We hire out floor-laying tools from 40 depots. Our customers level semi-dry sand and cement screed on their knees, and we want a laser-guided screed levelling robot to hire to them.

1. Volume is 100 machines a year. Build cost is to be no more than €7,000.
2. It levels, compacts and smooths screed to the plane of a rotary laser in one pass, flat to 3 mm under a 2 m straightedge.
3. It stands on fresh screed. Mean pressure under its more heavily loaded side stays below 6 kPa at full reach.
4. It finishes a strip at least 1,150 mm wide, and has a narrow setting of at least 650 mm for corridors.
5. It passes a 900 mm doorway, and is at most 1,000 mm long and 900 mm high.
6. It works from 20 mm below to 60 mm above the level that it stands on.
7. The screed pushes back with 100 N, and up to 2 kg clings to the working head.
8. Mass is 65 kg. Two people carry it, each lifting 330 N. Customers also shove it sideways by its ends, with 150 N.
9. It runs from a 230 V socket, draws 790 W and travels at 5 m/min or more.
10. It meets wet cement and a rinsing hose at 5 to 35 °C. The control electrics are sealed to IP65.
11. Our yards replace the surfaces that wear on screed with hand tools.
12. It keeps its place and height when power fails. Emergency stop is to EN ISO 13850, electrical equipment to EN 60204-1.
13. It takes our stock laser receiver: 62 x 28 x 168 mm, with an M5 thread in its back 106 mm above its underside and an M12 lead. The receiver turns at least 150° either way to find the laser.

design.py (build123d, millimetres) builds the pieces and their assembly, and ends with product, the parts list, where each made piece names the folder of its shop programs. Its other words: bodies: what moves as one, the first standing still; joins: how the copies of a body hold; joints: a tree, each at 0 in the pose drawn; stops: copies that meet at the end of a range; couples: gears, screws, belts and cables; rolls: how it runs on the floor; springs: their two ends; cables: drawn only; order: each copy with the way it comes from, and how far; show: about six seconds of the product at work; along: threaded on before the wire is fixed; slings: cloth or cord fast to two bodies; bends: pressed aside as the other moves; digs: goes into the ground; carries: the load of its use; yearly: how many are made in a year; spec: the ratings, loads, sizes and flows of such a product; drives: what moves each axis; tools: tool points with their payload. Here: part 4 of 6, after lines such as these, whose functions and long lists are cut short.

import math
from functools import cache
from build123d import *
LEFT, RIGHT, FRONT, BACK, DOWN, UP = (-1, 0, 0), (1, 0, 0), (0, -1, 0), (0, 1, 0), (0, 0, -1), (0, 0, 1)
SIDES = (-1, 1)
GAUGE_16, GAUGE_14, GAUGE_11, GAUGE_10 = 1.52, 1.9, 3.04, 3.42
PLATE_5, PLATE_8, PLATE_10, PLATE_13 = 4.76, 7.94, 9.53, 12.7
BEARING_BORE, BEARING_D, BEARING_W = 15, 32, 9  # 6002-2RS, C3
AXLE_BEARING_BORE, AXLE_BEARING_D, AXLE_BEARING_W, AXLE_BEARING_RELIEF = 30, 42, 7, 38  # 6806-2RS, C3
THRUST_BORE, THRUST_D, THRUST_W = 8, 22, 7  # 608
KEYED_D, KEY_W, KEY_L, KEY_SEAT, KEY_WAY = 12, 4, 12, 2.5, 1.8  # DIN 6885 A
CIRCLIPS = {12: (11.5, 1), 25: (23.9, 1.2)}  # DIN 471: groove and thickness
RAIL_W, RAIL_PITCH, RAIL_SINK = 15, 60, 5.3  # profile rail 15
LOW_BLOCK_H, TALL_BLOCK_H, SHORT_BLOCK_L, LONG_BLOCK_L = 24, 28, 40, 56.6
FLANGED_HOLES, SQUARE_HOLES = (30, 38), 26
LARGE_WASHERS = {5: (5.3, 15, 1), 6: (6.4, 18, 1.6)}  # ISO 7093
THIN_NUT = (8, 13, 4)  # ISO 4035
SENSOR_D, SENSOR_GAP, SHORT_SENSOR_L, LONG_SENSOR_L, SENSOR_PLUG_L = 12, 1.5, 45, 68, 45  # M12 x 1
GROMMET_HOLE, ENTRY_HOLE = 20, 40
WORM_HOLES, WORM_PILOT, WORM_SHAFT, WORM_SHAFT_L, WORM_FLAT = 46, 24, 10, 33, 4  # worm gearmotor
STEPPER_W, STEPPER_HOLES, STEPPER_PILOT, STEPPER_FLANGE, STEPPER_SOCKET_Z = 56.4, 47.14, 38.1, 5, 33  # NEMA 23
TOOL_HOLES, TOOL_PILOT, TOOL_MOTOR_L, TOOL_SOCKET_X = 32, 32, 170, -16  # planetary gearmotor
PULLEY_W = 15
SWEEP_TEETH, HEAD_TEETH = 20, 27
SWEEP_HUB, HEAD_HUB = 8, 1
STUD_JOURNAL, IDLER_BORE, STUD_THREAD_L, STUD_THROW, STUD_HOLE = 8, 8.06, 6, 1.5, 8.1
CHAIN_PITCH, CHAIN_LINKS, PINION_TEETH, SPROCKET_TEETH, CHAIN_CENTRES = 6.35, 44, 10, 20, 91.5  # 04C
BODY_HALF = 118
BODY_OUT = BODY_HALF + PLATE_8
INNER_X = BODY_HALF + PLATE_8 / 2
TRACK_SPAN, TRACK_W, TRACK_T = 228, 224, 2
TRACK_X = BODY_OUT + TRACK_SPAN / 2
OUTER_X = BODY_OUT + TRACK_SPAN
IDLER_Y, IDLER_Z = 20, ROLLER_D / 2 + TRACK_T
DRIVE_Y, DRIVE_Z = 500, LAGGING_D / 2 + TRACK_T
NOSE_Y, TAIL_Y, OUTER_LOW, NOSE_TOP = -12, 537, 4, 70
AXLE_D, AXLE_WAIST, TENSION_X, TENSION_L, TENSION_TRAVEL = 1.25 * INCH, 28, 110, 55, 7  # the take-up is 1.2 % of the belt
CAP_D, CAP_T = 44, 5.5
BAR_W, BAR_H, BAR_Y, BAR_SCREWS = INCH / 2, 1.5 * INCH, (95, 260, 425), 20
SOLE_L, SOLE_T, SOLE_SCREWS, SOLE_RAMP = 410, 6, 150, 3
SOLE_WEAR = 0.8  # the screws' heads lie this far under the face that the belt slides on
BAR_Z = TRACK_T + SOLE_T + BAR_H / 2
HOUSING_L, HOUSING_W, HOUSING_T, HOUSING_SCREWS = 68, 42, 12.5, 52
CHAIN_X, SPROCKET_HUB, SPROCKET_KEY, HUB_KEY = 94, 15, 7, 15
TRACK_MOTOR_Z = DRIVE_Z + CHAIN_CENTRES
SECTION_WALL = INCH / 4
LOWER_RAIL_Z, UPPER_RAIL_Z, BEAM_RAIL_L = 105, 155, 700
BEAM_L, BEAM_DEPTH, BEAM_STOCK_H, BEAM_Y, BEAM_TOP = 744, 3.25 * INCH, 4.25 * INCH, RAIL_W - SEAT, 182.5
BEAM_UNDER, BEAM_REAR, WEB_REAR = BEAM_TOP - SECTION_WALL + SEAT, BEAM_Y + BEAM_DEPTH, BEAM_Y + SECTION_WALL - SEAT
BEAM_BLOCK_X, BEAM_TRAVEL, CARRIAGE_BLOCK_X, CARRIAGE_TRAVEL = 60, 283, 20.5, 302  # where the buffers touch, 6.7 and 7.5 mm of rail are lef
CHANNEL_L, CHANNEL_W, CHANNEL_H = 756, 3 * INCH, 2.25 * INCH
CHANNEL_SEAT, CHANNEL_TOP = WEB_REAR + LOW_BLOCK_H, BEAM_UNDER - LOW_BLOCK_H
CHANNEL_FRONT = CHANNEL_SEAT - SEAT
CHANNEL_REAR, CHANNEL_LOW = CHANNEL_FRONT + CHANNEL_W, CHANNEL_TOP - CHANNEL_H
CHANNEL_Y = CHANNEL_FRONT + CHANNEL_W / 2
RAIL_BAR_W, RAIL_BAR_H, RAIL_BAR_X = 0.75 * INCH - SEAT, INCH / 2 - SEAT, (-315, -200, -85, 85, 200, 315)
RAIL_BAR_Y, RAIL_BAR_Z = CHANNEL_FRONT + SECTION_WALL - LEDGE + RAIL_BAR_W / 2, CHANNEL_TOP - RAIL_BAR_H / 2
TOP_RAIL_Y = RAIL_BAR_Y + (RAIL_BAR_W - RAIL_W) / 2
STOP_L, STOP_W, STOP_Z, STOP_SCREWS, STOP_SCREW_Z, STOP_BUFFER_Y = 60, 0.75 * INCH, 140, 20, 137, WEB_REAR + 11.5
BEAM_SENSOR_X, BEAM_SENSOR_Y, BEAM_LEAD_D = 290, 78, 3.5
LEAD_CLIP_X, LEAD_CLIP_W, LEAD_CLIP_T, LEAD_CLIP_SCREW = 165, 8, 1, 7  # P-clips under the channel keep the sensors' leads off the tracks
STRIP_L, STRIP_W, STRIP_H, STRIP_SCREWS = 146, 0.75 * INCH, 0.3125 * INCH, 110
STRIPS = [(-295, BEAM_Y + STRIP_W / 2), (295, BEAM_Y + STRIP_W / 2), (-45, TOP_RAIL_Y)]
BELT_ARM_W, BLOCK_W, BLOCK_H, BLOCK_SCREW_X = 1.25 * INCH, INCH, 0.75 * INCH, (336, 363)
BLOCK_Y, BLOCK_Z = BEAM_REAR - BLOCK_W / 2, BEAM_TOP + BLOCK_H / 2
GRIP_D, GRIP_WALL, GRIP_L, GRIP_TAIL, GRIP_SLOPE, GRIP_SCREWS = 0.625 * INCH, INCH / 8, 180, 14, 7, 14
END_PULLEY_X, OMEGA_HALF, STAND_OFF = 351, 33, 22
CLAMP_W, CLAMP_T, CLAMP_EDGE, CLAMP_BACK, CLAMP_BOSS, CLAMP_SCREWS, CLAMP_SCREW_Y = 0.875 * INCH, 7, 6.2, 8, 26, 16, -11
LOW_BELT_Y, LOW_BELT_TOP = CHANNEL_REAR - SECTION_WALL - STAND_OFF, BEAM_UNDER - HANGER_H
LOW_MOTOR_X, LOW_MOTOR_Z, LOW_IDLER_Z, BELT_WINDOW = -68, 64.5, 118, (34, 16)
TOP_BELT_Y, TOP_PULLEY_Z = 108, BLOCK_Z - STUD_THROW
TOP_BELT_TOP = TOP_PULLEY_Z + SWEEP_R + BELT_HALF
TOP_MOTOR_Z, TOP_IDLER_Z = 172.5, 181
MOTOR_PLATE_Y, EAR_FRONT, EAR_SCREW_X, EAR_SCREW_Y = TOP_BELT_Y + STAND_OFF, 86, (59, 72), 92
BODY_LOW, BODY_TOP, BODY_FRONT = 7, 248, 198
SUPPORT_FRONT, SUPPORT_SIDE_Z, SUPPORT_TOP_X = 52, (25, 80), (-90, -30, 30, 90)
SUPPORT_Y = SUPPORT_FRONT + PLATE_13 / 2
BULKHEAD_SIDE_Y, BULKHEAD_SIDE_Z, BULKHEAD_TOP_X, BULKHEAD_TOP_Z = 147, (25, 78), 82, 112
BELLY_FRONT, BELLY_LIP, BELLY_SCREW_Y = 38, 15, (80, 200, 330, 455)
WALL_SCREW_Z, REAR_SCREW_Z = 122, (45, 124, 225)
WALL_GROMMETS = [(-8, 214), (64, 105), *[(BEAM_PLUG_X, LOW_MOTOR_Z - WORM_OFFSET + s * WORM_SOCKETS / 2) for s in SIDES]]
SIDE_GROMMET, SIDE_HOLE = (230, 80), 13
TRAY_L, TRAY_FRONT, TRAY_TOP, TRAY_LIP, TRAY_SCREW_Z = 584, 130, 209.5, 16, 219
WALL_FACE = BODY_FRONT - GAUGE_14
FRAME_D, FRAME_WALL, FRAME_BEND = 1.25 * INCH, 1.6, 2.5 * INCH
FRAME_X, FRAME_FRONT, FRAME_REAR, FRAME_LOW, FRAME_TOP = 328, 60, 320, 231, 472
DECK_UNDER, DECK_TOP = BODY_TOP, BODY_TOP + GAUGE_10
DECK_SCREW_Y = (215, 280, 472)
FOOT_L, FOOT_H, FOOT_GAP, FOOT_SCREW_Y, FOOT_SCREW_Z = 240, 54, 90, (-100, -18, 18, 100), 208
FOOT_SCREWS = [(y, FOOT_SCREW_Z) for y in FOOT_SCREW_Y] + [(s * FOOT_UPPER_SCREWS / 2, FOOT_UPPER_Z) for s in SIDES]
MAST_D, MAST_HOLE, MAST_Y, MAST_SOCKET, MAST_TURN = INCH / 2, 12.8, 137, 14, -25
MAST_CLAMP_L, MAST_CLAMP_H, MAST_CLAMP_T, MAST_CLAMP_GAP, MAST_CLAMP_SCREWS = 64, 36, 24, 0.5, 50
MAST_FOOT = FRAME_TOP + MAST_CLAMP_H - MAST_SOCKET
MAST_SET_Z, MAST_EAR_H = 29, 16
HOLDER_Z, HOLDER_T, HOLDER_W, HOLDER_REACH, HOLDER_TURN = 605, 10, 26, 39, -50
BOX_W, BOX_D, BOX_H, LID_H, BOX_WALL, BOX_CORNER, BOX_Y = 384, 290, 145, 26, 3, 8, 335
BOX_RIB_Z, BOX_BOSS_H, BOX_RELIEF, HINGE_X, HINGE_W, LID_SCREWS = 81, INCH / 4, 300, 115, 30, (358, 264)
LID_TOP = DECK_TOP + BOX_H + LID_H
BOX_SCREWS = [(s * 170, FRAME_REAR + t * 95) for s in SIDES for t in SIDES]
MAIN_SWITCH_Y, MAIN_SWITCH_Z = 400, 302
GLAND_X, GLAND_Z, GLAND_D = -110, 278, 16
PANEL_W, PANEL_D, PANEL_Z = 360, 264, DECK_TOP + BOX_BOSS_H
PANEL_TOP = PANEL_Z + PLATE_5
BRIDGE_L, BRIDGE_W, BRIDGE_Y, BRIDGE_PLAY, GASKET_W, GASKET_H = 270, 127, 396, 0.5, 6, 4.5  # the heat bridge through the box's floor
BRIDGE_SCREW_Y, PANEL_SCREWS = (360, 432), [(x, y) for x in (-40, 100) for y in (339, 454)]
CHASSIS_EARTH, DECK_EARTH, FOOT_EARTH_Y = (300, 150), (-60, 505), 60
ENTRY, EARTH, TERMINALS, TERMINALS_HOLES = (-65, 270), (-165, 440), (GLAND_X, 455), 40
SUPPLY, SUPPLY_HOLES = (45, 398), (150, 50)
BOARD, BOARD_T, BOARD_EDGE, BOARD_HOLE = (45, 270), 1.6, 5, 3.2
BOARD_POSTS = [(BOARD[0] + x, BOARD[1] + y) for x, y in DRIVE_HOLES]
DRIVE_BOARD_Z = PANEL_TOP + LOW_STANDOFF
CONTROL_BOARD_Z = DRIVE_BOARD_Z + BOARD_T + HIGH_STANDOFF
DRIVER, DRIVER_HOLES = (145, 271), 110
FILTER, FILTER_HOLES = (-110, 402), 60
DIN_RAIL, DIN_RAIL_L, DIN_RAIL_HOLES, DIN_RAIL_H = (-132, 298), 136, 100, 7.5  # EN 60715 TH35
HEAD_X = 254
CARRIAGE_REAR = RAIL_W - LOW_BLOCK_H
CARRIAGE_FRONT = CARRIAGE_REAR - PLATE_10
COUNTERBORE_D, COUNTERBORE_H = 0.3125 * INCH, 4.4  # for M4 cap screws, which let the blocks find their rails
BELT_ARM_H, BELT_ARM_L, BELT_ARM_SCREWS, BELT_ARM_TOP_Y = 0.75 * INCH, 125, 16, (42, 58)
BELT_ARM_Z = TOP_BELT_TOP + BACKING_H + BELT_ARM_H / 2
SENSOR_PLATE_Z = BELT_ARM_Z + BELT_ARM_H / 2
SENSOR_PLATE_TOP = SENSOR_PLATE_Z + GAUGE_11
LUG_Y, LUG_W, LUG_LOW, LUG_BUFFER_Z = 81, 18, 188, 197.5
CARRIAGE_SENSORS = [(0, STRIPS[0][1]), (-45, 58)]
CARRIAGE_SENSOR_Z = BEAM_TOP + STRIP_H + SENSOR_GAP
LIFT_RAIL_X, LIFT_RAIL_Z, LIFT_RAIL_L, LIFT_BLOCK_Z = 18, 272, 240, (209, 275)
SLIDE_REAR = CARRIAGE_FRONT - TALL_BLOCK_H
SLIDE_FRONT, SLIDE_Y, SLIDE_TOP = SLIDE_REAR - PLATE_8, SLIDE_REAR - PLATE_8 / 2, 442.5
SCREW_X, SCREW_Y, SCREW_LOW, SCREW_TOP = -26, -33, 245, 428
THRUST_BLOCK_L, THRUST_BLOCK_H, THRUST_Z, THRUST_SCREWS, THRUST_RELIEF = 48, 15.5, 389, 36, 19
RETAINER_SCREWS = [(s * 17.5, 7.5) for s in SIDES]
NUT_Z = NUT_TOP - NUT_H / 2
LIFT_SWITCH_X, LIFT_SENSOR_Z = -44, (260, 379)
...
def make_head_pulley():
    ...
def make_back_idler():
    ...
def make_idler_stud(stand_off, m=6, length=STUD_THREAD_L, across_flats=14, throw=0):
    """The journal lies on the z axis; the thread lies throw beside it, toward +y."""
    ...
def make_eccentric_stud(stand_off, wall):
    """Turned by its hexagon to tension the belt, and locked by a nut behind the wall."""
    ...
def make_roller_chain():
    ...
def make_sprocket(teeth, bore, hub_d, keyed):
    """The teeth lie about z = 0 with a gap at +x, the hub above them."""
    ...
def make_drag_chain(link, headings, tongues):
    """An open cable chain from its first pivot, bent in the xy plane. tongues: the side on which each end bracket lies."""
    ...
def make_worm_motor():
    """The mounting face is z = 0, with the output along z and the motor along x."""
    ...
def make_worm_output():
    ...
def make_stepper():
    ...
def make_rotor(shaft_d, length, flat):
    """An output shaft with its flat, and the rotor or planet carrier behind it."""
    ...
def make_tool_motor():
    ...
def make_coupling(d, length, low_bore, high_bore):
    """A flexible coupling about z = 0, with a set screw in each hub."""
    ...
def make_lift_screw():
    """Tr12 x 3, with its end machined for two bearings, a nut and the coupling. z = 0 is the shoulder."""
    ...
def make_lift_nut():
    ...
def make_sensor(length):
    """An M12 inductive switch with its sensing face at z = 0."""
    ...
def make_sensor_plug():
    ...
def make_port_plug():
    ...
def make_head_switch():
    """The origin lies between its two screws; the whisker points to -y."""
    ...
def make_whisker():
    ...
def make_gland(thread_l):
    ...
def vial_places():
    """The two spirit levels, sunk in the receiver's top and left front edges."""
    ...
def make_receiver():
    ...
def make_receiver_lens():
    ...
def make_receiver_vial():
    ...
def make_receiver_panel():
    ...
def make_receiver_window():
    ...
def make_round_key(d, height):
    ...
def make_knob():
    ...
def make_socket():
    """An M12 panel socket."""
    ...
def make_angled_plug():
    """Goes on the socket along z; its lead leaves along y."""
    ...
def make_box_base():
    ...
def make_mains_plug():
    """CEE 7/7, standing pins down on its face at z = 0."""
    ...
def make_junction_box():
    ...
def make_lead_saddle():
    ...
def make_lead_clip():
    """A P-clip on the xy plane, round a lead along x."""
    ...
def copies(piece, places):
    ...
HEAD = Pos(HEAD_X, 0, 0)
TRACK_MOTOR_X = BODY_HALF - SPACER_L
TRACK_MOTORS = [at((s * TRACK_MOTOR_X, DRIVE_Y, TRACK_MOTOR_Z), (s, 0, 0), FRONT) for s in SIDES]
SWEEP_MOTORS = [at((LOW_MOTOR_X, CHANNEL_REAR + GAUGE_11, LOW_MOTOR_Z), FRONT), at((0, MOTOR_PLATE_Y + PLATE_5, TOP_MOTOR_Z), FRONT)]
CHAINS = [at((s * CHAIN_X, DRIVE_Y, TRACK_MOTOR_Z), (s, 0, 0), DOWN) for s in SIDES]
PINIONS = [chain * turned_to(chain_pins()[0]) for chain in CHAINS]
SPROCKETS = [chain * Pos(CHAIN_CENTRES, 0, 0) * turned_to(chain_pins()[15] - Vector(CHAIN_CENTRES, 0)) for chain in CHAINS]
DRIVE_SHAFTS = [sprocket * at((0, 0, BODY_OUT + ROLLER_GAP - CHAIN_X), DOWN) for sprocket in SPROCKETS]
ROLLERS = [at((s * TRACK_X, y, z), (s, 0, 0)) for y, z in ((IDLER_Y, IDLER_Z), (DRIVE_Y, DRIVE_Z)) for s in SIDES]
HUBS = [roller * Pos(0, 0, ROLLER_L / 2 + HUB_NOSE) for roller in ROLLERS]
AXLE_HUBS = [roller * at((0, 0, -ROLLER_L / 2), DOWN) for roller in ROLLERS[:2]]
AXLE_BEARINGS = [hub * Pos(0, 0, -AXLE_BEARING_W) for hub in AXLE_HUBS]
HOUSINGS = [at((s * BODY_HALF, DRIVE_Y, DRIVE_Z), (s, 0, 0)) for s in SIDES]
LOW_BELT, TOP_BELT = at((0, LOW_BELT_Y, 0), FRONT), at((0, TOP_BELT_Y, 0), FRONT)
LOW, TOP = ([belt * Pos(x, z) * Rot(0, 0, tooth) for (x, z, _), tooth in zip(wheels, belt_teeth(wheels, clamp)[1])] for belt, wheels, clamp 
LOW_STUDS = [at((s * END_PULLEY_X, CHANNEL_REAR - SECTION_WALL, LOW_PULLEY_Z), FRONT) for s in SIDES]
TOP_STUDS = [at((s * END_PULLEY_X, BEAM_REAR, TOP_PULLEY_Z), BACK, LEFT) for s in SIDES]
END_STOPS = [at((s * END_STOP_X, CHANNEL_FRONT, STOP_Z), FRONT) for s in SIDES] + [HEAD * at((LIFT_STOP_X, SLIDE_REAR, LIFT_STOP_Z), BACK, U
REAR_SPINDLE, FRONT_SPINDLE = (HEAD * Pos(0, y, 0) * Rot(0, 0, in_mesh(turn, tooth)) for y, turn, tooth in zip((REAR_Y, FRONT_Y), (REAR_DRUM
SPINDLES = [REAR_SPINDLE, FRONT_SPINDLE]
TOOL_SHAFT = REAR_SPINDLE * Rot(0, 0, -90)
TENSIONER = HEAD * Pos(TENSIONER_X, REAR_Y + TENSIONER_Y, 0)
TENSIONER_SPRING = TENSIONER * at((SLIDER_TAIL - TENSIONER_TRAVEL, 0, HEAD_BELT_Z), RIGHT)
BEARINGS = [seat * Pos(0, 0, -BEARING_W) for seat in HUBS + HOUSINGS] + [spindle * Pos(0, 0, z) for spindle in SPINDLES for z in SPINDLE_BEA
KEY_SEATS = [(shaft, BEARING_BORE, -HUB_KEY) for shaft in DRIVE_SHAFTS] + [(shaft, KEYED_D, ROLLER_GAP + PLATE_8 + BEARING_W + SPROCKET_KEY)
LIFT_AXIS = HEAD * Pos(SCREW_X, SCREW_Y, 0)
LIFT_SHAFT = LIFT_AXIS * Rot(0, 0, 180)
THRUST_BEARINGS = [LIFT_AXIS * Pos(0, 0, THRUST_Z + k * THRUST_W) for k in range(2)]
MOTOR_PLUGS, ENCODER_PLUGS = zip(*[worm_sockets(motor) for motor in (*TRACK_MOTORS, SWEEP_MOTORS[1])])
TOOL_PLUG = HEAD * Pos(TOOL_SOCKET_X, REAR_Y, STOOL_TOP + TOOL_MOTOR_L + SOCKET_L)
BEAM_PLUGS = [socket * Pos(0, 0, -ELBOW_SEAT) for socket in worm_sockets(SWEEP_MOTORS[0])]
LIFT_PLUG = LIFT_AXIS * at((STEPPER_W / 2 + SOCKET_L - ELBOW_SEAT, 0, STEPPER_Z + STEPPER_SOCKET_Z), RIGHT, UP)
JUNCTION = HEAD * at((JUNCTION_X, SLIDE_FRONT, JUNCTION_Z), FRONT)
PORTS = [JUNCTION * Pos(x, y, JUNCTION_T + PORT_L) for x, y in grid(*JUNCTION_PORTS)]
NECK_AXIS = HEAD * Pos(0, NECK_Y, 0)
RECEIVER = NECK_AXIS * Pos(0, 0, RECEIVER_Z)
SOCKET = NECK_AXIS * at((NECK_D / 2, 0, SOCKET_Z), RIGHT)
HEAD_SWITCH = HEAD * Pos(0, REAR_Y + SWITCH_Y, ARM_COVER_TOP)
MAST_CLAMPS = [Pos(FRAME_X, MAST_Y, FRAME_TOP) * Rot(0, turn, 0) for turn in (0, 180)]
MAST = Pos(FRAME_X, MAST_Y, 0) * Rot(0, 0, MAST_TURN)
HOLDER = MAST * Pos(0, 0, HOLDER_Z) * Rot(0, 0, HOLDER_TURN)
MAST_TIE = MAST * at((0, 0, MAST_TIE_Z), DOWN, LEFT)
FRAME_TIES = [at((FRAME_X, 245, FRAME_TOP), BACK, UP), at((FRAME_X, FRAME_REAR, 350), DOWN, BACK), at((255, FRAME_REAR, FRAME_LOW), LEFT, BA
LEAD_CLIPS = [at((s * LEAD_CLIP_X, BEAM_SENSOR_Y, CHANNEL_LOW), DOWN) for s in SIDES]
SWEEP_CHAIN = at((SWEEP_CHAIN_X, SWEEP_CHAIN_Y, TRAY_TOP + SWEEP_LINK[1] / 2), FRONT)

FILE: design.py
LIFT_CHAIN = HEAD * at((LIFT_CHAIN_X, LIFT_TAB_Y + LIFT_LINK[1] / 2, LIFT_CHAIN_Z), RIGHT)
BEAM_CHAIN = at((BEAM_CHAIN_X, WALL_FACE - BEAM_LINK[1] / 2, BEAM_CHAIN_Z), DOWN)
MAIN_SWITCH = at((-BOX_W / 2, MAIN_SWITCH_Y, MAIN_SWITCH_Z), LEFT)
EARTH_POINTS = [Pos(*EARTH, PANEL_TOP), at((-BODY_HALF, *CHASSIS_EARTH), RIGHT, UP), at((*DECK_EARTH, DECK_UNDER), DOWN, FRONT), at((-BODY_OUT - GAUGE_11, FRAME_REAR - FOOT_EARTH_Y, FOOT_SCREW_Z), LEFT, DOWN)]
MAINS_GLAND = at((GLAND_X, BOX_Y + BOX_D / 2, GLAND_Z), BACK)

# ---------------------------------------------------------------- screws

# The machine shakes: each screw in a tapped metal hole, but for those of the earth, is set with medium thread locker.
SCREW_NAMES = {"ISO4762": "Cap screw", "ISO7380": "Button screw", "ISO10642": "Countersunk screw", "ISO4026": "Set screw", "ISO4017": "Hexagon screw"}
CAP, BUTTON, FLUSH, SET, HEXAGON = SCREW_NAMES
SCREW_PLACES, SCREW_WAYS = {}, {}


def screws_at(standard, d, length, places):
    """Notes where screws of one size go, and gives the names of these copies."""
    known, names = SCREW_PLACES.setdefault((standard, d, length), []), []
    for place in places:
        known.append(place)
        names.append(f"{SCREW_NAMES[standard]} M{d}x{length}-{len(known)}")
        SCREW_WAYS[names[-1]] = (tuple(round(v, 6) + 0 for v in place.z_axis.direction), length + 2)
    return names


def screws(standard, d, length, face, points, origin=Pos(0, 0, 0)):
    return screws_at(standard, d, length, [origin * at(p, face) for p in points])


def both_sides(standard, d, length, x, points, origin=Pos(0, 0, 0), way=1):
    return [name for s in SIDES for name in screws(standard, d, length, (way * s, 0, 0), [(s * x, y, z) for y, z in points], origin)]


def all_screws(*size):
    return copies(make_screw(*size), SCREW_PLACES[size])


BAR_HOLES = [(y, z) for y in BAR_Y for z in pair(BAR_SCREWS, BAR_Z)]
support_screws = both_sides(CAP, 6, 20, BODY_OUT, [(SUPPORT_Y, z) for z in SUPPORT_SIDE_Z])
bulkhead_screws = both_sides(CAP, 5, 20, BODY_OUT, [(BULKHEAD_SIDE_Y, z) for z in BULKHEAD_SIDE_Z])
housing_screws = both_sides(CAP, 5, 20, BODY_HALF - HOUSING_T, [(y, DRIVE_Z) for y in pair(HOUSING_SCREWS, DRIVE_Y)], way=-1)
bar_screws = both_sides(CAP, 5, 20, BODY_HALF, BAR_HOLES, way=-1)
sole_screws = screws(FLUSH, 5, 16, DOWN, [(x, y, TRACK_T + SOLE_WEAR) for s in SIDES for x in pair(SOLE_SCREWS, s * TRACK_X) for y in BAR_Y])
outer_screws = both_sides(FLUSH, 5, 16, OUTER_X + PLATE_5, BAR_HOLES)
cap_screws = both_sides(FLUSH, 6, 20, OUTER_X + PLATE_5 + CAP_T, [(IDLER_Y, IDLER_Z), (DRIVE_Y, DRIVE_Z)])
track_motor_screws = both_sides(CAP, 5, 55, BODY_OUT + LARGE_WASHERS[5][2], grid(WORM_HOLES, about=(DRIVE_Y, TRACK_MOTOR_Z)))
pinion_screws = screws_at(SET, 4, 6, [pinion * at((WORM_FLAT + 6, 0, SPROCKET_HUB - SPROCKET_KEY), RIGHT) for pinion in PINIONS])
sprocket_screws = screws_at(SET, 4, 6, [sprocket * at((KEYED_D / 2 - KEY_SEAT + KEY_W + 6, 0, SPROCKET_HUB - SPROCKET_KEY), RIGHT) for sprocket in SPROCKETS])
belly_screws = screws(BUTTON, 4, 10, DOWN, [(s * INNER_X, y, BODY_LOW - GAUGE_14) for s in SIDES for y in BELLY_SCREW_Y])
wall_screws = screws(BUTTON, 4, 10, FRONT, [(s * INNER_X, WALL_FACE, WALL_SCREW_Z) for s in SIDES])
tray_screws = screws(BUTTON, 4, 12, FRONT, [(s * INNER_X, WALL_FACE - GAUGE_14, TRAY_SCREW_Z) for s in SIDES])
rear_screws = screws(BUTTON, 4, 10, BACK, [(s * INNER_X, TAIL_Y + GAUGE_14, z) for s in SIDES for z in REAR_SCREW_Z])
channel_screws = screws(CAP, 5, 16, UP, [(x, SUPPORT_Y, CHANNEL_LOW + SECTION_WALL) for x in SUPPORT_TOP_X])
channel_screws += screws(BUTTON, 5, 10, BACK, [(s * BULKHEAD_TOP_X, CHANNEL_REAR + GAUGE_11, BULKHEAD_TOP_Z) for s in SIDES])
beam_motor_screws = screws(HEXAGON, 5, 12, FRONT, [(x, CHANNEL_REAR, z) for x, z in grid(WORM_HOLES, about=(LOW_MOTOR_X, LOW_MOTOR_Z))])
sweep_pulley_screws = screws_at(SET, 4, 6, [drive[3] * at((WORM_FLAT + 6, 0, -(PULLEY_W + SWEEP_HUB) / 2), RIGHT) for drive in (LOW, TOP)])
rail_bar_screws = screws(FLUSH, 4, 16, FRONT, [(x, CHANNEL_FRONT, RAIL_BAR_Z) for x in RAIL_BAR_X])

fixed_rail_screws = screws(CAP, 4, 16, FRONT, [(x, CHANNEL_SEAT - RAIL_W + RAIL_SINK, LOWER_RAIL_Z) for x in rail_holes(CHANNEL_L)])
fixed_rail_screws += screws(CAP, 4, 20, UP, [(x, TOP_RAIL_Y, CHANNEL_TOP + RAIL_W - RAIL_SINK) for x in rail_holes(CHANNEL_L)])
beam_screws = screws(BUTTON, 5, 12, FRONT, [(x, BEAM_Y, z) for s in SIDES for x, z in grid(*FLANGED_HOLES, (s * BEAM_BLOCK_X, LOWER_RAIL_Z))])
beam_screws += screws(BUTTON, 5, 12, UP, [(x, y, BEAM_TOP) for s in SIDES for x, y in grid(*FLANGED_HOLES, (s * BEAM_BLOCK_X, TOP_RAIL_Y))])
stop_screws = screws(FLUSH, 5, 16, FRONT, [(x, BEAM_Y, STOP_SCREW_Z) for x in pair(STOP_SCREWS)])
end_stop_screws = screws_at(FLUSH, 5, 25, [stop * Pos(hole) for stop in END_STOPS for hole in end_stop_holes()])
hanger_screws = screws(CAP, 4, 45, UP, [(x, LOW_BELT_Y + CLAMP_SCREW_Y, BEAM_TOP) for x in pair(CLAMP_SCREWS)])
beam_rail_screws = screws(CAP, 4, 16, FRONT, [(x, RAIL_SINK, z) for z in (LOWER_RAIL_Z, UPPER_RAIL_Z) for x in rail_holes(BEAM_RAIL_L)])
strip_screws = screws(FLUSH, 4, 16, UP, [(u, y, BEAM_TOP + STRIP_H) for x, y in STRIPS for u in pair(STRIP_SCREWS, x)])
block_screws = screws(FLUSH, 5, 25, UP, [(s * x, BLOCK_Y, BEAM_TOP + BLOCK_H) for s in SIDES for x in BLOCK_SCREW_X])
grip_screws = both_sides(BUTTON, 5, 25, BEAM_L / 2 + GRIP_D, [(y, BLOCK_Z) for y in pair(GRIP_SCREWS, BLOCK_Y)])
ear_screws = screws(BUTTON, 4, 12, UP, [(s * x, EAR_SCREW_Y, BEAM_TOP) for s in SIDES for x in EAR_SCREW_X])
carriage_motor_screws = screws(HEXAGON, 5, 12, FRONT, [(x, MOTOR_PLATE_Y, z) for x, z in grid(WORM_HOLES, about=(0, TOP_MOTOR_Z))])
carriage_screws = screws(CAP, 4, 12, FRONT, [(x, CARRIAGE_FRONT + COUNTERBORE_H, z) for rail in (LOWER_RAIL_Z, UPPER_RAIL_Z) for x, z in grid(2 * CARRIAGE_BLOCK_X, SQUARE_HOLES, (0, rail))], HEAD)
belt_arm_screws = screws(FLUSH, 5, 20, FRONT, [(x, CARRIAGE_FRONT, BELT_ARM_Z) for x in pair(BELT_ARM_SCREWS)], HEAD)
sensor_plate_screws = screws(BUTTON, 5, 12, UP, [(0, y, SENSOR_PLATE_TOP) for y in BELT_ARM_TOP_Y], HEAD)
top_clamp_screws = screws(CAP, 4, 35, UP, [(x, TOP_BELT_Y + CLAMP_SCREW_Y, SENSOR_PLATE_TOP) for x in pair(CLAMP_SCREWS)], HEAD)
lift_rail_screws = screws(CAP, 4, 16, FRONT, [(LIFT_RAIL_X, CARRIAGE_FRONT - RAIL_W + RAIL_SINK, LIFT_RAIL_Z + z) for z in rail_holes(LIFT_RAIL_L)], HEAD)
nut_screws = screws(BUTTON, 5, 20, BACK, [(x, CARRIAGE_REAR, NUT_Z) for x in pair(THRUST_SCREWS, SCREW_X)], HEAD)
slide_screws = screws(FLUSH, 4, 12, FRONT, [(x, SLIDE_FRONT, z) for mid in LIFT_BLOCK_Z for x, z in grid(SQUARE_HOLES, about=(LIFT_RAIL_X, mid))], HEAD)
thrust_screws = screws(CAP, 5, 16, FRONT, [(x, SLIDE_FRONT, THRUST_Z + THRUST_BLOCK_H / 2) for x in pair(THRUST_SCREWS, SCREW_X)], HEAD)
retainer_screws = screws(FLUSH, 3, 8, DOWN, [(x, y, THRUST_Z - GAUGE_11) for x, y in RETAINER_SCREWS], LIFT_AXIS)
shelf_screws = screws(CAP, 4, 20, UP, [(x, SLIDE_Y, STEPPER_Z) for x in SHELF_SCREW_X], HEAD)
stepper_screws = screws(CAP, 4, 12, UP, [(x, y, STEPPER_Z + STEPPER_FLANGE) for x, y in grid(STEPPER_HOLES)], LIFT_AXIS)
lift_coupling_screws = screws(SET, 4, 6, RIGHT, [(flat + 6, 0, z) for flat, z in zip((2.5, 3.5), pair(LIFT_COUPLING_L - 11, LIFT_COUPLING_Z))], LIFT_SHAFT)
stool_screws = screws(HEXAGON, 6, 16, BACK, [(s * STOOL_SCREW_X, SLIDE_REAR, z) for s in SIDES for z in STOOL_SCREW_Z], HEAD)  # a ring spanner reaches them from the side
tool_motor_screws = screws(CAP, 5, 16, DOWN, [(x, y, STOOL_TOP - SECTION_WALL) for x, y in grid(TOOL_HOLES, about=(0, REAR_Y))], HEAD)
tool_coupling_screws = screws(SET, 4, 10, RIGHT, [(TOOL_FLAT + 10, 0, z) for z in pair(TOOL_COUPLING_L - 11, TOOL_COUPLING_Z)], TOOL_SHAFT)
arm_screws = screws(BUTTON, 6, 50, DOWN, [(x, y, ARM_LOW - LARGE_WASHERS[6][2]) for x, y in grid(*STOOL_BOLTS, (0, REAR_Y))], HEAD)
cartridge_screws = screws(FLUSH, 5, 30, DOWN, [(x, y, CARTRIDGE_LOW) for mid in (REAR_Y, FRONT_Y) for x, y in grid(CARTRIDGE_SCREWS, about=(0, mid))], HEAD)
arm_cover_screws = screws(BUTTON, 4, 12, UP, [(x, REAR_Y + y, ARM_COVER_TOP) for x, y in ARM_COVER_SCREWS], HEAD)
switch_screws = screws(CAP, 4, 40, UP, [(x, 0, SWITCH_H) for x in pair(SWITCH_SCREWS)], HEAD_SWITCH)
shell_screws = screws_at(BUTTON, 8, 18, [FRONT_SPINDLE * Rot(0, 0, 45 + 90 * k) * at((SHELL_D / 2, 0, SHELL_SCREW_Z), RIGHT) for k in range(4)])
cover_screws = both_sides(BUTTON, 4, 8, COLUMN_HALF, [(SLIDE_Y, z) for z in COVER_SCREW_Z], HEAD) + both_sides(BUTTON, 3, 6, COLUMN_HALF, [SKIRT_SCREW], HEAD)
saddle_screws = screws(BUTTON, 3, 6, LEFT, [(-COLUMN_HALF, y, SADDLE_Z) for y in pair(SADDLE_SCREWS, SADDLE_Y)], HEAD)
junction_screws = screws(BUTTON, 3, 12, BACK, [(x, SLIDE_REAR, JUNCTION_Z) for x in pair(JUNCTION_SCREWS, JUNCTION_X)], HEAD)
bush_screws = screws(CAP, 5, 12, UP, [(x, 0, COLUMN_TOP) for x in pair(BUSH_SCREWS)], NECK_AXIS)
bracket_screws = screws(FLUSH, 3, 10, UP, [(x, y, RECEIVER_Z) for x, y in BRACKET_SCREWS], NECK_AXIS)
tray_chain_screws = screws(BUTTON, 3, 5, UP, [(SWEEP_CHAIN_X + CHAIN_SCREW, y, TRAY_TOP + CHAIN_SKIN) for y in pair(SWEEP_LINK[2] / 2, SWEEP_CHAIN_Y)])
carriage_chain_screws = screws(BUTTON, 3, 5, UP, [(SWEEP_CHAIN_END + CHAIN_SCREW, y, CHAIN_TAB_TOP + CHAIN_SKIN) for y in pair(SWEEP_LINK[2] / 2, SWEEP_CHAIN_Y)])
wall_chain_screws = screws(BUTTON, 3, 5, FRONT, [(BEAM_CHAIN_X + CHAIN_SCREW, WALL_FACE - CHAIN_SKIN, z) for z in pair(BEAM_LINK[2] / 2, BEAM_CHAIN_Z)])
plate_chain_screws = screws(BUTTON, 3, 6, BACK, [(BEAM_CHAIN_END + CHAIN_SCREW, MOTOR_PLATE_Y + PLATE_5 + CHAIN_SKIN, z) for z in pair(BEAM_LINK[2] / 2, BEAM_CHAIN_Z)])
tab_chain_screws = screws(BUTTON, 3, 5, BACK, [(x, LIFT_TAB_Y + CHAIN_SKIN, LIFT_CHAIN_Z - CHAIN_SCREW) for x in pair(LIFT_LINK[2] / 2, LIFT_CHAIN_X)], HEAD)
column_chain_screws = screws(BUTTON, 3, 5, BACK, [(x, COLUMN_REAR + CHAIN_SKIN, LIFT_CHAIN_END - CHAIN_SCREW) for x in pair(LIFT_LINK[2] / 2, LIFT_CHAIN_X)], HEAD)
foot_screws = both_sides(CAP, 6, 12, BODY_OUT + GAUGE_11, [(FRAME_REAR + y, z) for y, z in FOOT_SCREWS])
mast_clamp_screws = screws_at(CAP, 5, 30, [half * Pos(MAST_CLAMP_SCREWS / 2, 0, MAST_EAR_H) for half in MAST_CLAMPS])
mast_screws = screws(SET, 4, 6, FRONT, [(0, -MAST_D / 2 - 6, MAST_SET_Z)], MAST_CLAMPS[0])
holder_screws = screws(SET, 4, 6, FRONT, [(0, -MAST_D / 2 - 6, HOLDER_T / 2)], HOLDER)
deck_screws = screws(FLUSH, 4, 12, UP, [(s * INNER_X, y, DECK_TOP) for s in SIDES for y in DECK_SCREW_Y])
bridge_screws = screws(FLUSH, 4, 20, UP, [(s * INNER_X, y, PANEL_Z) for s in SIDES for y in BRIDGE_SCREW_Y])
panel_screws = screws(BUTTON, 4, 10, UP, [(x, y, PANEL_TOP) for x, y in PANEL_SCREWS])
box_screws = screws(BUTTON, 5, 25, UP, [(x, y, PANEL_TOP) for x, y in BOX_SCREWS])  # sealant closes their holes in the box's floor
supply_screws = screws(FLUSH, 4, 10, DOWN, [(x, y, PANEL_Z) for x, y in grid(*SUPPLY_HOLES, SUPPLY)])
unit_screws = screws(BUTTON, 4, 6, UP, [(x, v, PANEL_TOP + 2) for (x, y), span in ((DRIVER, DRIVER_HOLES), (FILTER, FILTER_HOLES)) for v in pair(span, y)])
unit_screws += screws(BUTTON, 4, 5, UP, [(DIN_RAIL[0], y, PANEL_TOP + 1) for y in pair(DIN_RAIL_HOLES, DIN_RAIL[1])])
unit_screws += screws(BUTTON, 4, 6, UP, [(x, TERMINALS[1], PANEL_TOP + 2) for x in pair(TERMINALS_HOLES, TERMINALS[0])])
earth_screws = screws_at(BUTTON, 4, 6, [point * Pos(0, 0, 1.3) for point in EARTH_POINTS])
board_screws = screws(BUTTON, 3, 6, UP, [(x, y, z + BOARD_T) for z, posts in ((DRIVE_BOARD_Z, BOARD_POSTS[:3]), (CONTROL_BOARD_Z, BOARD_POSTS[3:])) for x, y in posts])
clip_screws = screws_at(BUTTON, 3, 6, [clip * Pos(0, LEAD_CLIP_SCREW, 2 * LEAD_CLIP_T) for clip in LEAD_CLIPS])
lid_screws = screws(BUTTON, 4, 25, UP, [(x, y, LID_TOP - 9) for x, y in grid(*LID_SCREWS, (0, BOX_Y))])

if __name__ == "__main__":
    assembly = Compound(children=[
        *copies(make_inner_plate(), [Pos(s * INNER_X, 0, 0) for s in SIDES]),  # Inner plate
        Pos(0, SUPPORT_Y, 0) * make_front_support(),  # Front support-1
        Pos(0, CHANNEL_REAR, 0) * make_bulkhead(),  # Bulkhead-1
        Pos(0, 0, BODY_LOW - GAUGE_14) * make_belly_plate(),  # Belly plate-1
        Pos(0, WALL_FACE, 0) * make_front_wall(),  # Front wall-1
        Pos(0, TAIL_Y, 0) * make_rear_cover(),  # Rear cover-1
        Pos(-OUTER_X - PLATE_5 / 2, 0, 0) * make_left_outer_plate(),  # Left outer plate-1
        Pos(OUTER_X + PLATE_5 / 2, 0, 0) * make_right_outer_plate(),  # Right outer plate-1
        *copies(make_track_bar(), [Pos(s * TRACK_X, y, BAR_Z) for s in SIDES for y in BAR_Y]),  # Track bar
        *copies(make_sole(), [Pos(s * TRACK_X, BAR_Y[1], TRACK_T) for s in SIDES]),  # Sole
        at((0, IDLER_Y, IDLER_Z), RIGHT) * make_front_axle(),  # Front axle-1
        *copies(make_screw(CAP, 8, TENSION_L), [at((s * TENSION_X, SUPPORT_FRONT - TENSION_L, IDLER_Z), FRONT) for s in SIDES]),  # Tension screw
        *copies(make_nut(*THIN_NUT), [at((s * TENSION_X, IDLER_Y + AXLE_D / 2, IDLER_Z), BACK) for s in SIDES]),  # Lock nut
        *copies(make_nut(*THIN_NUT), [stud * at((0, STUD_THROW, -wall), DOWN) for studs, wall in ((LOW_STUDS, SECTION_WALL), (TOP_STUDS, BLOCK_W)) for stud in studs]),  # Lock nut
        *copies(make_roller_tube(), ROLLERS),  # Roller tube
        *copies(make_lagging(), ROLLERS[2:]),  # Roller lagging
        *copies(make_bearing_hub(), HUBS),  # Bearing hub
        *copies(make_axle_hub(), AXLE_HUBS),  # Axle hub
        *copies(make_inner_ring(AXLE_BEARING_BORE, AXLE_BEARING_D, AXLE_BEARING_W), AXLE_BEARINGS),  # Axle bearing inner ring
        *copies(make_outer_ring(AXLE_BEARING_BORE, AXLE_BEARING_D, AXLE_BEARING_W), AXLE_BEARINGS),  # Axle bearing outer ring
        *copies(make_axle_spacer(), HUBS[:2]),  # Axle spacer
        *copies(make_drive_hub(), DRIVE_SHAFTS),  # Drive hub
        *copies(make_drive_shaft(), DRIVE_SHAFTS),  # Drive shaft
        *copies(make_stub_axle(), [roller * at((0, 0, TRACK_SPAN / 2), DOWN) for roller in ROLLERS[2:]]),  # Stub axle
        *copies(make_axle_cap(), [roller * Pos(0, 0, TRACK_SPAN / 2 + PLATE_5) for roller in ROLLERS]),  # Axle cap
        *copies(make_bearing_housing(), HOUSINGS),  # Bearing housing
        *copies(make_inner_ring(BEARING_BORE, BEARING_D, BEARING_W), BEARINGS),  # Bearing inner ring
        *copies(make_outer_ring(BEARING_BORE, BEARING_D, BEARING_W), BEARINGS),  # Bearing outer ring
        *copies(make_key(), [shaft * at((d / 2 - KEY_SEAT, 0, z), RIGHT, UP) for shaft, d, z in KEY_SEATS]),  # Key
        *copies(make_track_belt(), [at((s * TRACK_X, 0, 0), RIGHT) for s in SIDES]),  # Track belt
        *copies(make_motor_spacer(), TRACK_MOTORS),  # Motor spacer
        *copies(make_sleeve(*LARGE_WASHERS[5]), [at((s * BODY_OUT, y, z), (s, 0, 0)) for s in SIDES for y, z in grid(WORM_HOLES, about=(DRIVE_Y, TRACK_MOTOR_Z))]),  # Motor washer
        *copies(make_worm_motor(), TRACK_MOTORS),  # Track motor
        *copies(make_worm_output(), [pinion * Pos(0, 0, TRACK_MOTOR_X - CHAIN_X) for pinion in PINIONS]),  # Track motor shaft
        *copies(make_sprocket(PINION_TEETH, WORM_SHAFT, 20, False), PINIONS),  # Motor sprocket
        *copies(make_sprocket(SPROCKET_TEETH, KEYED_D, 26, True), SPROCKETS),  # Roller sprocket
        *copies(make_roller_chain(), CHAINS),  # Roller chain
        Pos(0, CHANNEL_Y, CHANNEL_LOW) * make_channel(),  # Channel-1
        Pos(0, RAIL_BAR_Y, RAIL_BAR_Z) * make_rail_bar(),  # Rail bar-1
        *copies(make_rail(CHANNEL_L), [at((0, CHANNEL_SEAT, LOWER_RAIL_Z), FRONT), Pos(0, TOP_RAIL_Y, CHANNEL_TOP)]),  # Beam rail
        *copies(make_guide_block(LONG_BLOCK_L, 47, LOW_BLOCK_H, 5, 8.9, grid(*FLANGED_HOLES)), [at((s * BEAM_BLOCK_X, y, z), face) for y, z, face in ((CHANNEL_SEAT, LOWER_RAIL_Z, FRONT), (TOP_RAIL_Y, CHANNEL_TOP, UP)) for s in SIDES]),  # Beam guide block
        *copies(make_worm_motor(), SWEEP_MOTORS),  # Sweep motor
        *copies(make_worm_output(), [LOW[3] * Pos(0, 0, -STAND_OFF - SECTION_WALL - GAUGE_11), TOP[3] * Pos(0, 0, -STAND_OFF - PLATE_5)]),  # Sweep motor shaft
        *copies(make_sweep_pulley(), [LOW[3], TOP[3]]),  # Drive pulley
        *copies(make_pulley(SWEEP_TEETH, IDLER_BORE), LOW[:2]),  # Channel end pulley
        *copies(make_eccentric_stud(STAND_OFF, SECTION_WALL), LOW_STUDS),  # Channel pulley stud
        *copies(make_pulley(SWEEP_TEETH, IDLER_BORE), TOP[:2]),  # Beam end pulley
        *copies(make_eccentric_stud(TOP_BELT_Y - BEAM_REAR, BLOCK_W), TOP_STUDS),  # Beam pulley stud
        *copies(make_back_idler(), LOW[2::2] + TOP[2::2]),  # Back idler
        *copies(make_idler_stud(STAND_OFF), [wheel * Pos(0, 0, -STAND_OFF) for wheel in LOW[2::2] + TOP[2::2]]),  # Back idler stud
        LOW_BELT * make_timing_belt(LOW_WHEELS, 0),  # Beam belt-1
        TOP_BELT * make_timing_belt(TOP_WHEELS, HEAD_X),  # Carriage belt-1
        at((0, BEAM_Y, BEAM_TOP), BACK) * make_beam(),  # Beam-1
        Pos(0, WEB_REAR, STOP_Z) * make_stop_block(),  # Stop block-1
        *copies(make_end_stop(), END_STOPS),  # End stop
        Pos(0, LOW_BELT_Y, LOW_BELT_TOP) * make_belt_hanger(),  # Belt hanger-1
        HEAD * Pos(0, TOP_BELT_Y, TOP_BELT_TOP) * make_belt_backing(),  # Belt backing-1
        *copies(make_belt_clamp(), [Pos(0, LOW_BELT_Y, LOW_BELT_TOP), HEAD * Pos(0, TOP_BELT_Y, TOP_BELT_TOP)]),  # Belt clamp
        *copies(make_rail(BEAM_RAIL_L), [at((0, RAIL_W, z), FRONT) for z in (LOWER_RAIL_Z, UPPER_RAIL_Z)]),  # Carriage rail
        *copies(make_switch_strip(), [Pos(x, y, BEAM_TOP + STRIP_H / 2) for x, y in STRIPS]),  # Switch strip
        *copies(make_pulley_block(), [at((s * BEAM_L / 2, BLOCK_Y, BLOCK_Z), UP, (s, 0, 0)) for s in SIDES]),  # Pulley block
        *copies(make_grip(), [Pos(s * (BEAM_L + GRIP_D) / 2, BLOCK_Y, BLOCK_Z) * Rot(GRIP_SLOPE, 0, 0) for s in SIDES]),  # Grip
        Pos(0, MOTOR_PLATE_Y, TOP_MOTOR_Z) * make_motor_plate(),  # Motor plate-1
        Pos(0, 0, TRAY_TOP) * make_tray(),  # Tray-1
        *copies(make_guide_block(SHORT_BLOCK_L, 34, LOW_BLOCK_H, 4, 8, [(0, y) for y in pair(SQUARE_HOLES)]), [HEAD * at((s * CARRIAGE_BLOCK_X, RAIL_W, z), FRONT) for s in SIDES for z in (LOWER_RAIL_Z, UPPER_RAIL_Z)]),  # Carriage guide block
        HEAD * Pos(0, CARRIAGE_FRONT, 0) * make_carriage_plate(),  # Carriage plate-1
        HEAD * Pos(0, CARRIAGE_REAR, BELT_ARM_Z) * make_belt_arm(),  # Belt arm-1
        HEAD * Pos(0, 0, SENSOR_PLATE_Z) * make_sensor_plate(),  # Sensor plate-1
        *copies(make_buffer(), [at((s * STOP_L / 2, STOP_BUFFER_Y, STOP_Z), (s, 0, 0)) for s in SIDES]),  # Buffer
        *copies(make_buffer(), [HEAD * at((s * BELT_ARM_W / 2, LUG_Y, LUG_BUFFER_Z), (s, 0, 0)) for s in SIDES]),  # Buffer
        *copies(make_sensor(SHORT_SENSOR_L), [at((s * BEAM_SENSOR_X, BEAM_SENSOR_Y, LOW_BELT_TOP - CLAMP_T - SENSOR_GAP), DOWN) for s in SIDES]),  # Limit sensor
        *copies(make_sensor(SHORT_SENSOR_L), [HEAD * at((LIFT_SWITCH_X, SLIDE_REAR + 0.5, z), FRONT) for z in LIFT_SENSOR_Z]),  # Limit sensor
        *copies(make_sensor(LONG_SENSOR_L), [HEAD * Pos(x, y, CARRIAGE_SENSOR_Z) for x, y in CARRIAGE_SENSORS]),  # Carriage sensor
        *copies(make_sensor_plug(), [HEAD * Pos(x, y, CARRIAGE_SENSOR_Z + LONG_SENSOR_L) for x, y in CARRIAGE_SENSORS]),  # Sensor plug
        *copies(make_sensor_plug(), ENCODER_PLUGS),  # Sensor plug
        *copies(make_sensor_plug(), [*MOTOR_PLUGS, TOOL_PLUG]),  # Motor plug
        *copies(make_angled_plug(), [BEAM_PLUGS[0], LIFT_PLUG]),  # Angled motor plug
        BEAM_PLUGS[1] * make_angled_plug(),  # Angled sensor plug-1
        *copies(make_nut(SENSOR_D, 18, 6), [Pos(s * BEAM_SENSOR_X, BEAM_SENSOR_Y, CHANNEL_LOW + SECTION_WALL) for s in SIDES]),  # Sensor nut

        *copies(make_nut(SENSOR_D, 18, 6), [HEAD * at((LIFT_SWITCH_X, SLIDE_FRONT, z), FRONT) for z in LIFT_SENSOR_Z]),  # Sensor nut
        *copies(make_nut(SENSOR_D, 18, 6), [HEAD * Pos(x, y, SENSOR_PLATE_TOP) for x, y in CARRIAGE_SENSORS] + [HEAD * Pos(*CARRIAGE_SENSORS[1], SENSOR_PLATE_Z - 6)]),  # Sensor nut
        *copies(make_lead_clip(), LEAD_CLIPS),  # Lead clip
        BEAM_CHAIN * make_drag_chain(BEAM_LINK, BEAM_HEADINGS, (1, 1)),  # Beam drag chain-1
        SWEEP_CHAIN * make_drag_chain(SWEEP_LINK, SWEEP_HEADINGS, (1, -1)),  # Sweep drag chain-1
        LIFT_CHAIN * make_drag_chain(LIFT_LINK, LIFT_HEADINGS, (1, -1)),  # Lift drag chain-1
        HEAD * at((LIFT_RAIL_X, CARRIAGE_FRONT, LIFT_RAIL_Z), FRONT, UP) * make_rail(LIFT_RAIL_L),  # Lift rail-1
        *copies(make_guide_block(LONG_BLOCK_L, 34, TALL_BLOCK_H, 4, 5, grid(SQUARE_HOLES)), [HEAD * at((LIFT_RAIL_X, CARRIAGE_FRONT, z), FRONT, UP) for z in LIFT_BLOCK_Z]),  # Lift guide block
        LIFT_AXIS * Pos(0, 0, NUT_Z) * make_lift_nut(),  # Lift nut-1
        LIFT_SHAFT * Pos(0, 0, THRUST_Z) * make_lift_screw(),  # Lift screw-1
        HEAD * Pos(0, SLIDE_FRONT, 0) * make_slide_plate(),  # Slide plate-1
        LIFT_AXIS * Pos(0, 0, THRUST_Z) * make_thrust_block(),  # Thrust block-1
        LIFT_AXIS * Pos(0, 0, THRUST_Z - GAUGE_11) * make_bearing_retainer(),  # Bearing retainer-1
        *copies(make_inner_ring(THRUST_BORE, THRUST_D, THRUST_W), THRUST_BEARINGS),  # Lift bearing inner ring
        *copies(make_outer_ring(THRUST_BORE, THRUST_D, THRUST_W), THRUST_BEARINGS),  # Lift bearing outer ring
        LIFT_AXIS * Pos(0, 0, THRUST_Z + 2 * THRUST_W) * make_stop_nut(THRUST_BORE, 13, 6.8),  # Bearing nut-1
        LIFT_SHAFT * Pos(0, 0, LIFT_COUPLING_Z) * make_coupling(LIFT_COUPLING_D, LIFT_COUPLING_L, 6, 8),  # Lift coupling-1
        LIFT_AXIS * Pos(0, 0, SLIDE_TOP) * make_motor_shelf(),  # Motor shelf-1
        LIFT_AXIS * at((0, 0, STEPPER_Z), DOWN) * make_stepper(),  # Lift motor-1
        LIFT_SHAFT * at((0, 0, STEPPER_Z), DOWN) * make_rotor(8, 21, 3.5),  # Lift motor shaft-1
        HEAD * Pos(0, REAR_Y, STOOL_TOP - STOOL_W / 2) * make_motor_stool(),  # Motor stool-1
        HEAD * at((0, REAR_Y, STOOL_TOP), DOWN) * make_tool_motor(),  # Tool motor-1
        TOOL_SHAFT * at((0, 0, STOOL_TOP), DOWN) * make_rotor(KEYED_D, 27, TOOL_FLAT),  # Tool motor shaft-1
        TOOL_SHAFT * Pos(0, 0, TOOL_COUPLING_Z) * make_coupling(TOOL_COUPLING_D, TOOL_COUPLING_L, KEYED_D, KEYED_D),  # Tool coupling-1
        HEAD * Pos(0, REAR_Y, ARM_LOW) * make_head_arm(),  # Head arm-1
        *copies(make_arm_sleeve(), [HEAD * Pos(x, y, ARM_TOP - SLEEVE_L) for x, y in grid(*STOOL_BOLTS, (0, REAR_Y))]),  # Arm sleeve
        *copies(make_sleeve(*LARGE_WASHERS[6]), [HEAD * at((x, y, ARM_LOW), DOWN) for x, y in grid(*STOOL_BOLTS, (0, REAR_Y))]),  # Arm washer
        *copies(make_insert(), [HEAD * at((x, y, ARM_LOW), DOWN) for mid in (REAR_Y, FRONT_Y) for x, y in grid(CARTRIDGE_SCREWS, about=(0, mid))]),  # Arm insert
        TENSIONER * Pos(0, 0, TENSIONER_Z) * make_tensioner_slider(),  # Tensioner slider-1
        TENSIONER * Pos(0, 0, TENSIONER_Z + SLIDER_BASE) * make_idler_stud(HEAD_BELT_Z - TENSIONER_Z - SLIDER_BASE),  # Tensioner stud-1
        TENSIONER * Pos(0, 0, HEAD_BELT_Z) * make_back_idler(),  # Tensioner idler-1
        TENSIONER_SPRING * make_tensioner_spring(),  # Tensioner spring-1
        HEAD * Pos(0, REAR_Y, ARM_TOP) * make_arm_cover(),  # Arm cover-1
        *copies(make_cartridge(), [HEAD * Pos(0, y, ARM_LOW) for y in (REAR_Y, FRONT_Y)]),  # Cartridge
        *copies(make_bearing_spacer(), [spindle * Pos(0, 0, SPINDLE_BEARING_Z[0] + BEARING_W) for spindle in SPINDLES]),  # Bearing spacer
        *copies(make_shaft_seal(), [spindle * Pos(0, 0, CARTRIDGE_LOW + 0.3) for spindle in SPINDLES]),  # Shaft seal
        REAR_SPINDLE * make_rear_spindle(),  # Rear spindle-1
        FRONT_SPINDLE * make_front_spindle(),  # Front spindle-1
        *copies(make_head_pulley(), [spindle * Pos(0, 0, HEAD_BELT_Z) for spindle in SPINDLES]),  # Head pulley
        *copies(make_circlip(KEYED_D), [spindle * Pos(0, 0, HEAD_CLIP_Z + 0.05) for spindle in SPINDLES]),  # Spindle circlip
        HEAD * at((0, REAR_Y, HEAD_BELT_Z), UP, FRONT) * make_timing_belt(HEAD_WHEELS, 0),  # Head belt-1
        REAR_SPINDLE * Pos(-ECCENTRIC, 0, 0) * make_rear_drum(),  # Rear drum-1
        FRONT_SPINDLE * make_front_drum(),  # Front drum-1
        FRONT_SPINDLE * Rot(0, 0, 45) * Pos(0, 0, SHELL_LOW) * make_front_shell(),  # Front shell-1
        *copies(make_pin(DRUM_PIN_D, DRUM_HUB_D, 3.6), [spindle * at((-DRUM_HUB_D / 2, 0, DRUM_PIN_Z), RIGHT) for spindle in SPINDLES]),  # Drum pin
        HEAD_SWITCH * make_head_switch(),  # Head switch-1
        HEAD_SWITCH * at((0, -5, SWITCH_H / 2), FRONT) * make_whisker(),  # Switch whisker-1
        HEAD_SWITCH * at((0, SWITCH_L - 5, SWITCH_H / 2), BACK) * make_gland(0),  # Switch gland-1
        HEAD * make_column_cover(),  # Column cover-1
        HEAD * make_column_back(),  # Column back-1
        NECK_AXIS * Pos(0, 0, COLUMN_CEILING) * make_column_cap(),  # Column cap-1
        HEAD * at((COVER_GROMMET[0], COLUMN_FRONT, COVER_GROMMET[1]), FRONT) * make_membrane_grommet(),  # Column grommet-1
        JUNCTION * make_junction_box(),  # Junction box-1
        *copies(make_port_plug(), PORTS),  # Junction plug
        HEAD * at((-COLUMN_IN, SADDLE_Y, SADDLE_Z), RIGHT) * make_lead_saddle(),  # Lead saddle-1
        NECK_AXIS * Pos(0, 0, BUSH_LOW) * make_neck_bush(),  # Neck bush-1
        NECK_AXIS * Pos(0, 0, NECK_Z) * make_neck(),  # Neck-1
        NECK_AXIS * Pos(0, 0, O_RING_Z) * make_o_ring(),  # Neck ring-1
        NECK_AXIS * Pos(0, 0, BUSH_LOW - 0.15 - CIRCLIPS[SPIGOT_D][1]) * make_circlip(SPIGOT_D),  # Neck circlip-1
        *copies(make_pin(STOP_PIN_D + 0.05, STOP_PIN_L), [NECK_AXIS * Pos(0, STOP_PIN_R, STOP_PIN_Z - 2), NECK_AXIS * at((0, -NECK_BORE / 2, STOP_PIN_Z), FRONT)]),  # Stop pin
        NECK_AXIS * Pos(0, 0, NECK_Z + NECK_H) * make_receiver_bracket(),  # Receiver bracket-1
        RECEIVER * make_receiver(),  # Laser receiver-1
        RECEIVER * make_receiver_panel(),  # Receiver panel-1
        RECEIVER * make_receiver_window(),  # Receiver window-1
        RECEIVER * make_receiver_lens(),  # Receiver lens-1
        *copies(make_receiver_vial(), [RECEIVER * place for place in vial_places()]),  # Receiver vial
        *copies(make_round_key(10.5, 1), [RECEIVER * at((x, -RECEIVER_T / 2, 109), FRONT) for x in (-13, 0, 13)]),  # Receiver key
        NECK_AXIS * at((0, RECEIVER_T / 2 + PLATE_5, KNOB_Z), BACK) * make_knob(),  # Receiver knob-1
        SOCKET * make_socket(),  # Receiver socket-1
        SOCKET * make_angled_plug(),  # Receiver plug-1
        Pos(0, 0, 0) * make_carrying_frame(),  # Carrying frame-1
        *copies(make_frame_foot(), [at((s * BODY_OUT, FRAME_REAR, DECK_UNDER), UP, (s, 0, 0)) for s in SIDES]),  # Frame foot
        Pos(0, 0, DECK_TOP) * make_deck(),  # Deck-1
        Pos(0, BRIDGE_Y, DECK_TOP) * make_heat_bridge(),  # Heat bridge-1
        Pos(0, BRIDGE_Y, DECK_TOP + BOX_WALL) * make_bridge_gasket(),  # Bridge gasket-1
        *copies(make_stop_nut(5, 8, 4.7), [at((s * (BODY_HALF - GAUGE_11), BULKHEAD_SIDE_Y, z), (-s, 0, 0)) for s in SIDES for z in BULKHEAD_SIDE_Z]),  # Stop nut
        *copies(make_stop_nut(5, 8, 4.7), [at((x, y, DECK_UNDER - GAUGE_11), DOWN) for x, y in BOX_SCREWS]),  # Stop nut
        *copies(make_clinch_nut(), [at((BEAM_CHAIN_X + CHAIN_SCREW, BODY_FRONT, z), BACK) for z in pair(BEAM_LINK[2] / 2, BEAM_CHAIN_Z)]),  # Clinch nut
        *copies(make_clinch_nut(), [at((SWEEP_CHAIN_X + CHAIN_SCREW, y, TRAY_TOP - GAUGE_14), DOWN) for y in pair(SWEEP_LINK[2] / 2, SWEEP_CHAIN_Y)]),  # Clinch nut
        *copies(make_clinch_nut(), [HEAD * at((x, COLUMN_REAR - GAUGE_16, LIFT_CHAIN_END - CHAIN_SCREW), FRONT) for x in pair(LIFT_LINK[2] / 2, LIFT_CHAIN_X)]),  # Clinch nut
        *copies(make_mast_clamp(), MAST_CLAMPS),  # Mast clamp
        MAST * Pos(0, 0, MAST_FOOT) * make_cord_mast(),  # Cord mast-1
        MAST_TIE * make_cord_tie(MAST_D),  # Mast tie-1
        *copies(make_cord_tie(FRAME_D), FRAME_TIES),  # Frame tie
        HOLDER * make_plug_holder(),  # Plug holder-1
        HOLDER * Pos(0, HOLDER_REACH, HOLDER_T) * make_mains_plug(),  # Mains plug-1
        *copies(make_grommet(GROMMET_HOLE, 16, GAUGE_14, 25), [at((x, WALL_FACE, z), FRONT) for x, z in WALL_GROMMETS]),  # Wall grommet
        *copies(make_grommet(SIDE_HOLE, 8, PLATE_8, 17), [at((s * BODY_OUT, *SIDE_GROMMET), (s, 0, 0)) for s in SIDES]),  # Side grommet
        Pos(*ENTRY, DECK_TOP + BOX_WALL) * make_entry_seal(),  # Entry grommet-1
        Pos(0, BOX_Y, DECK_TOP) * make_box_base(),  # Control box-1
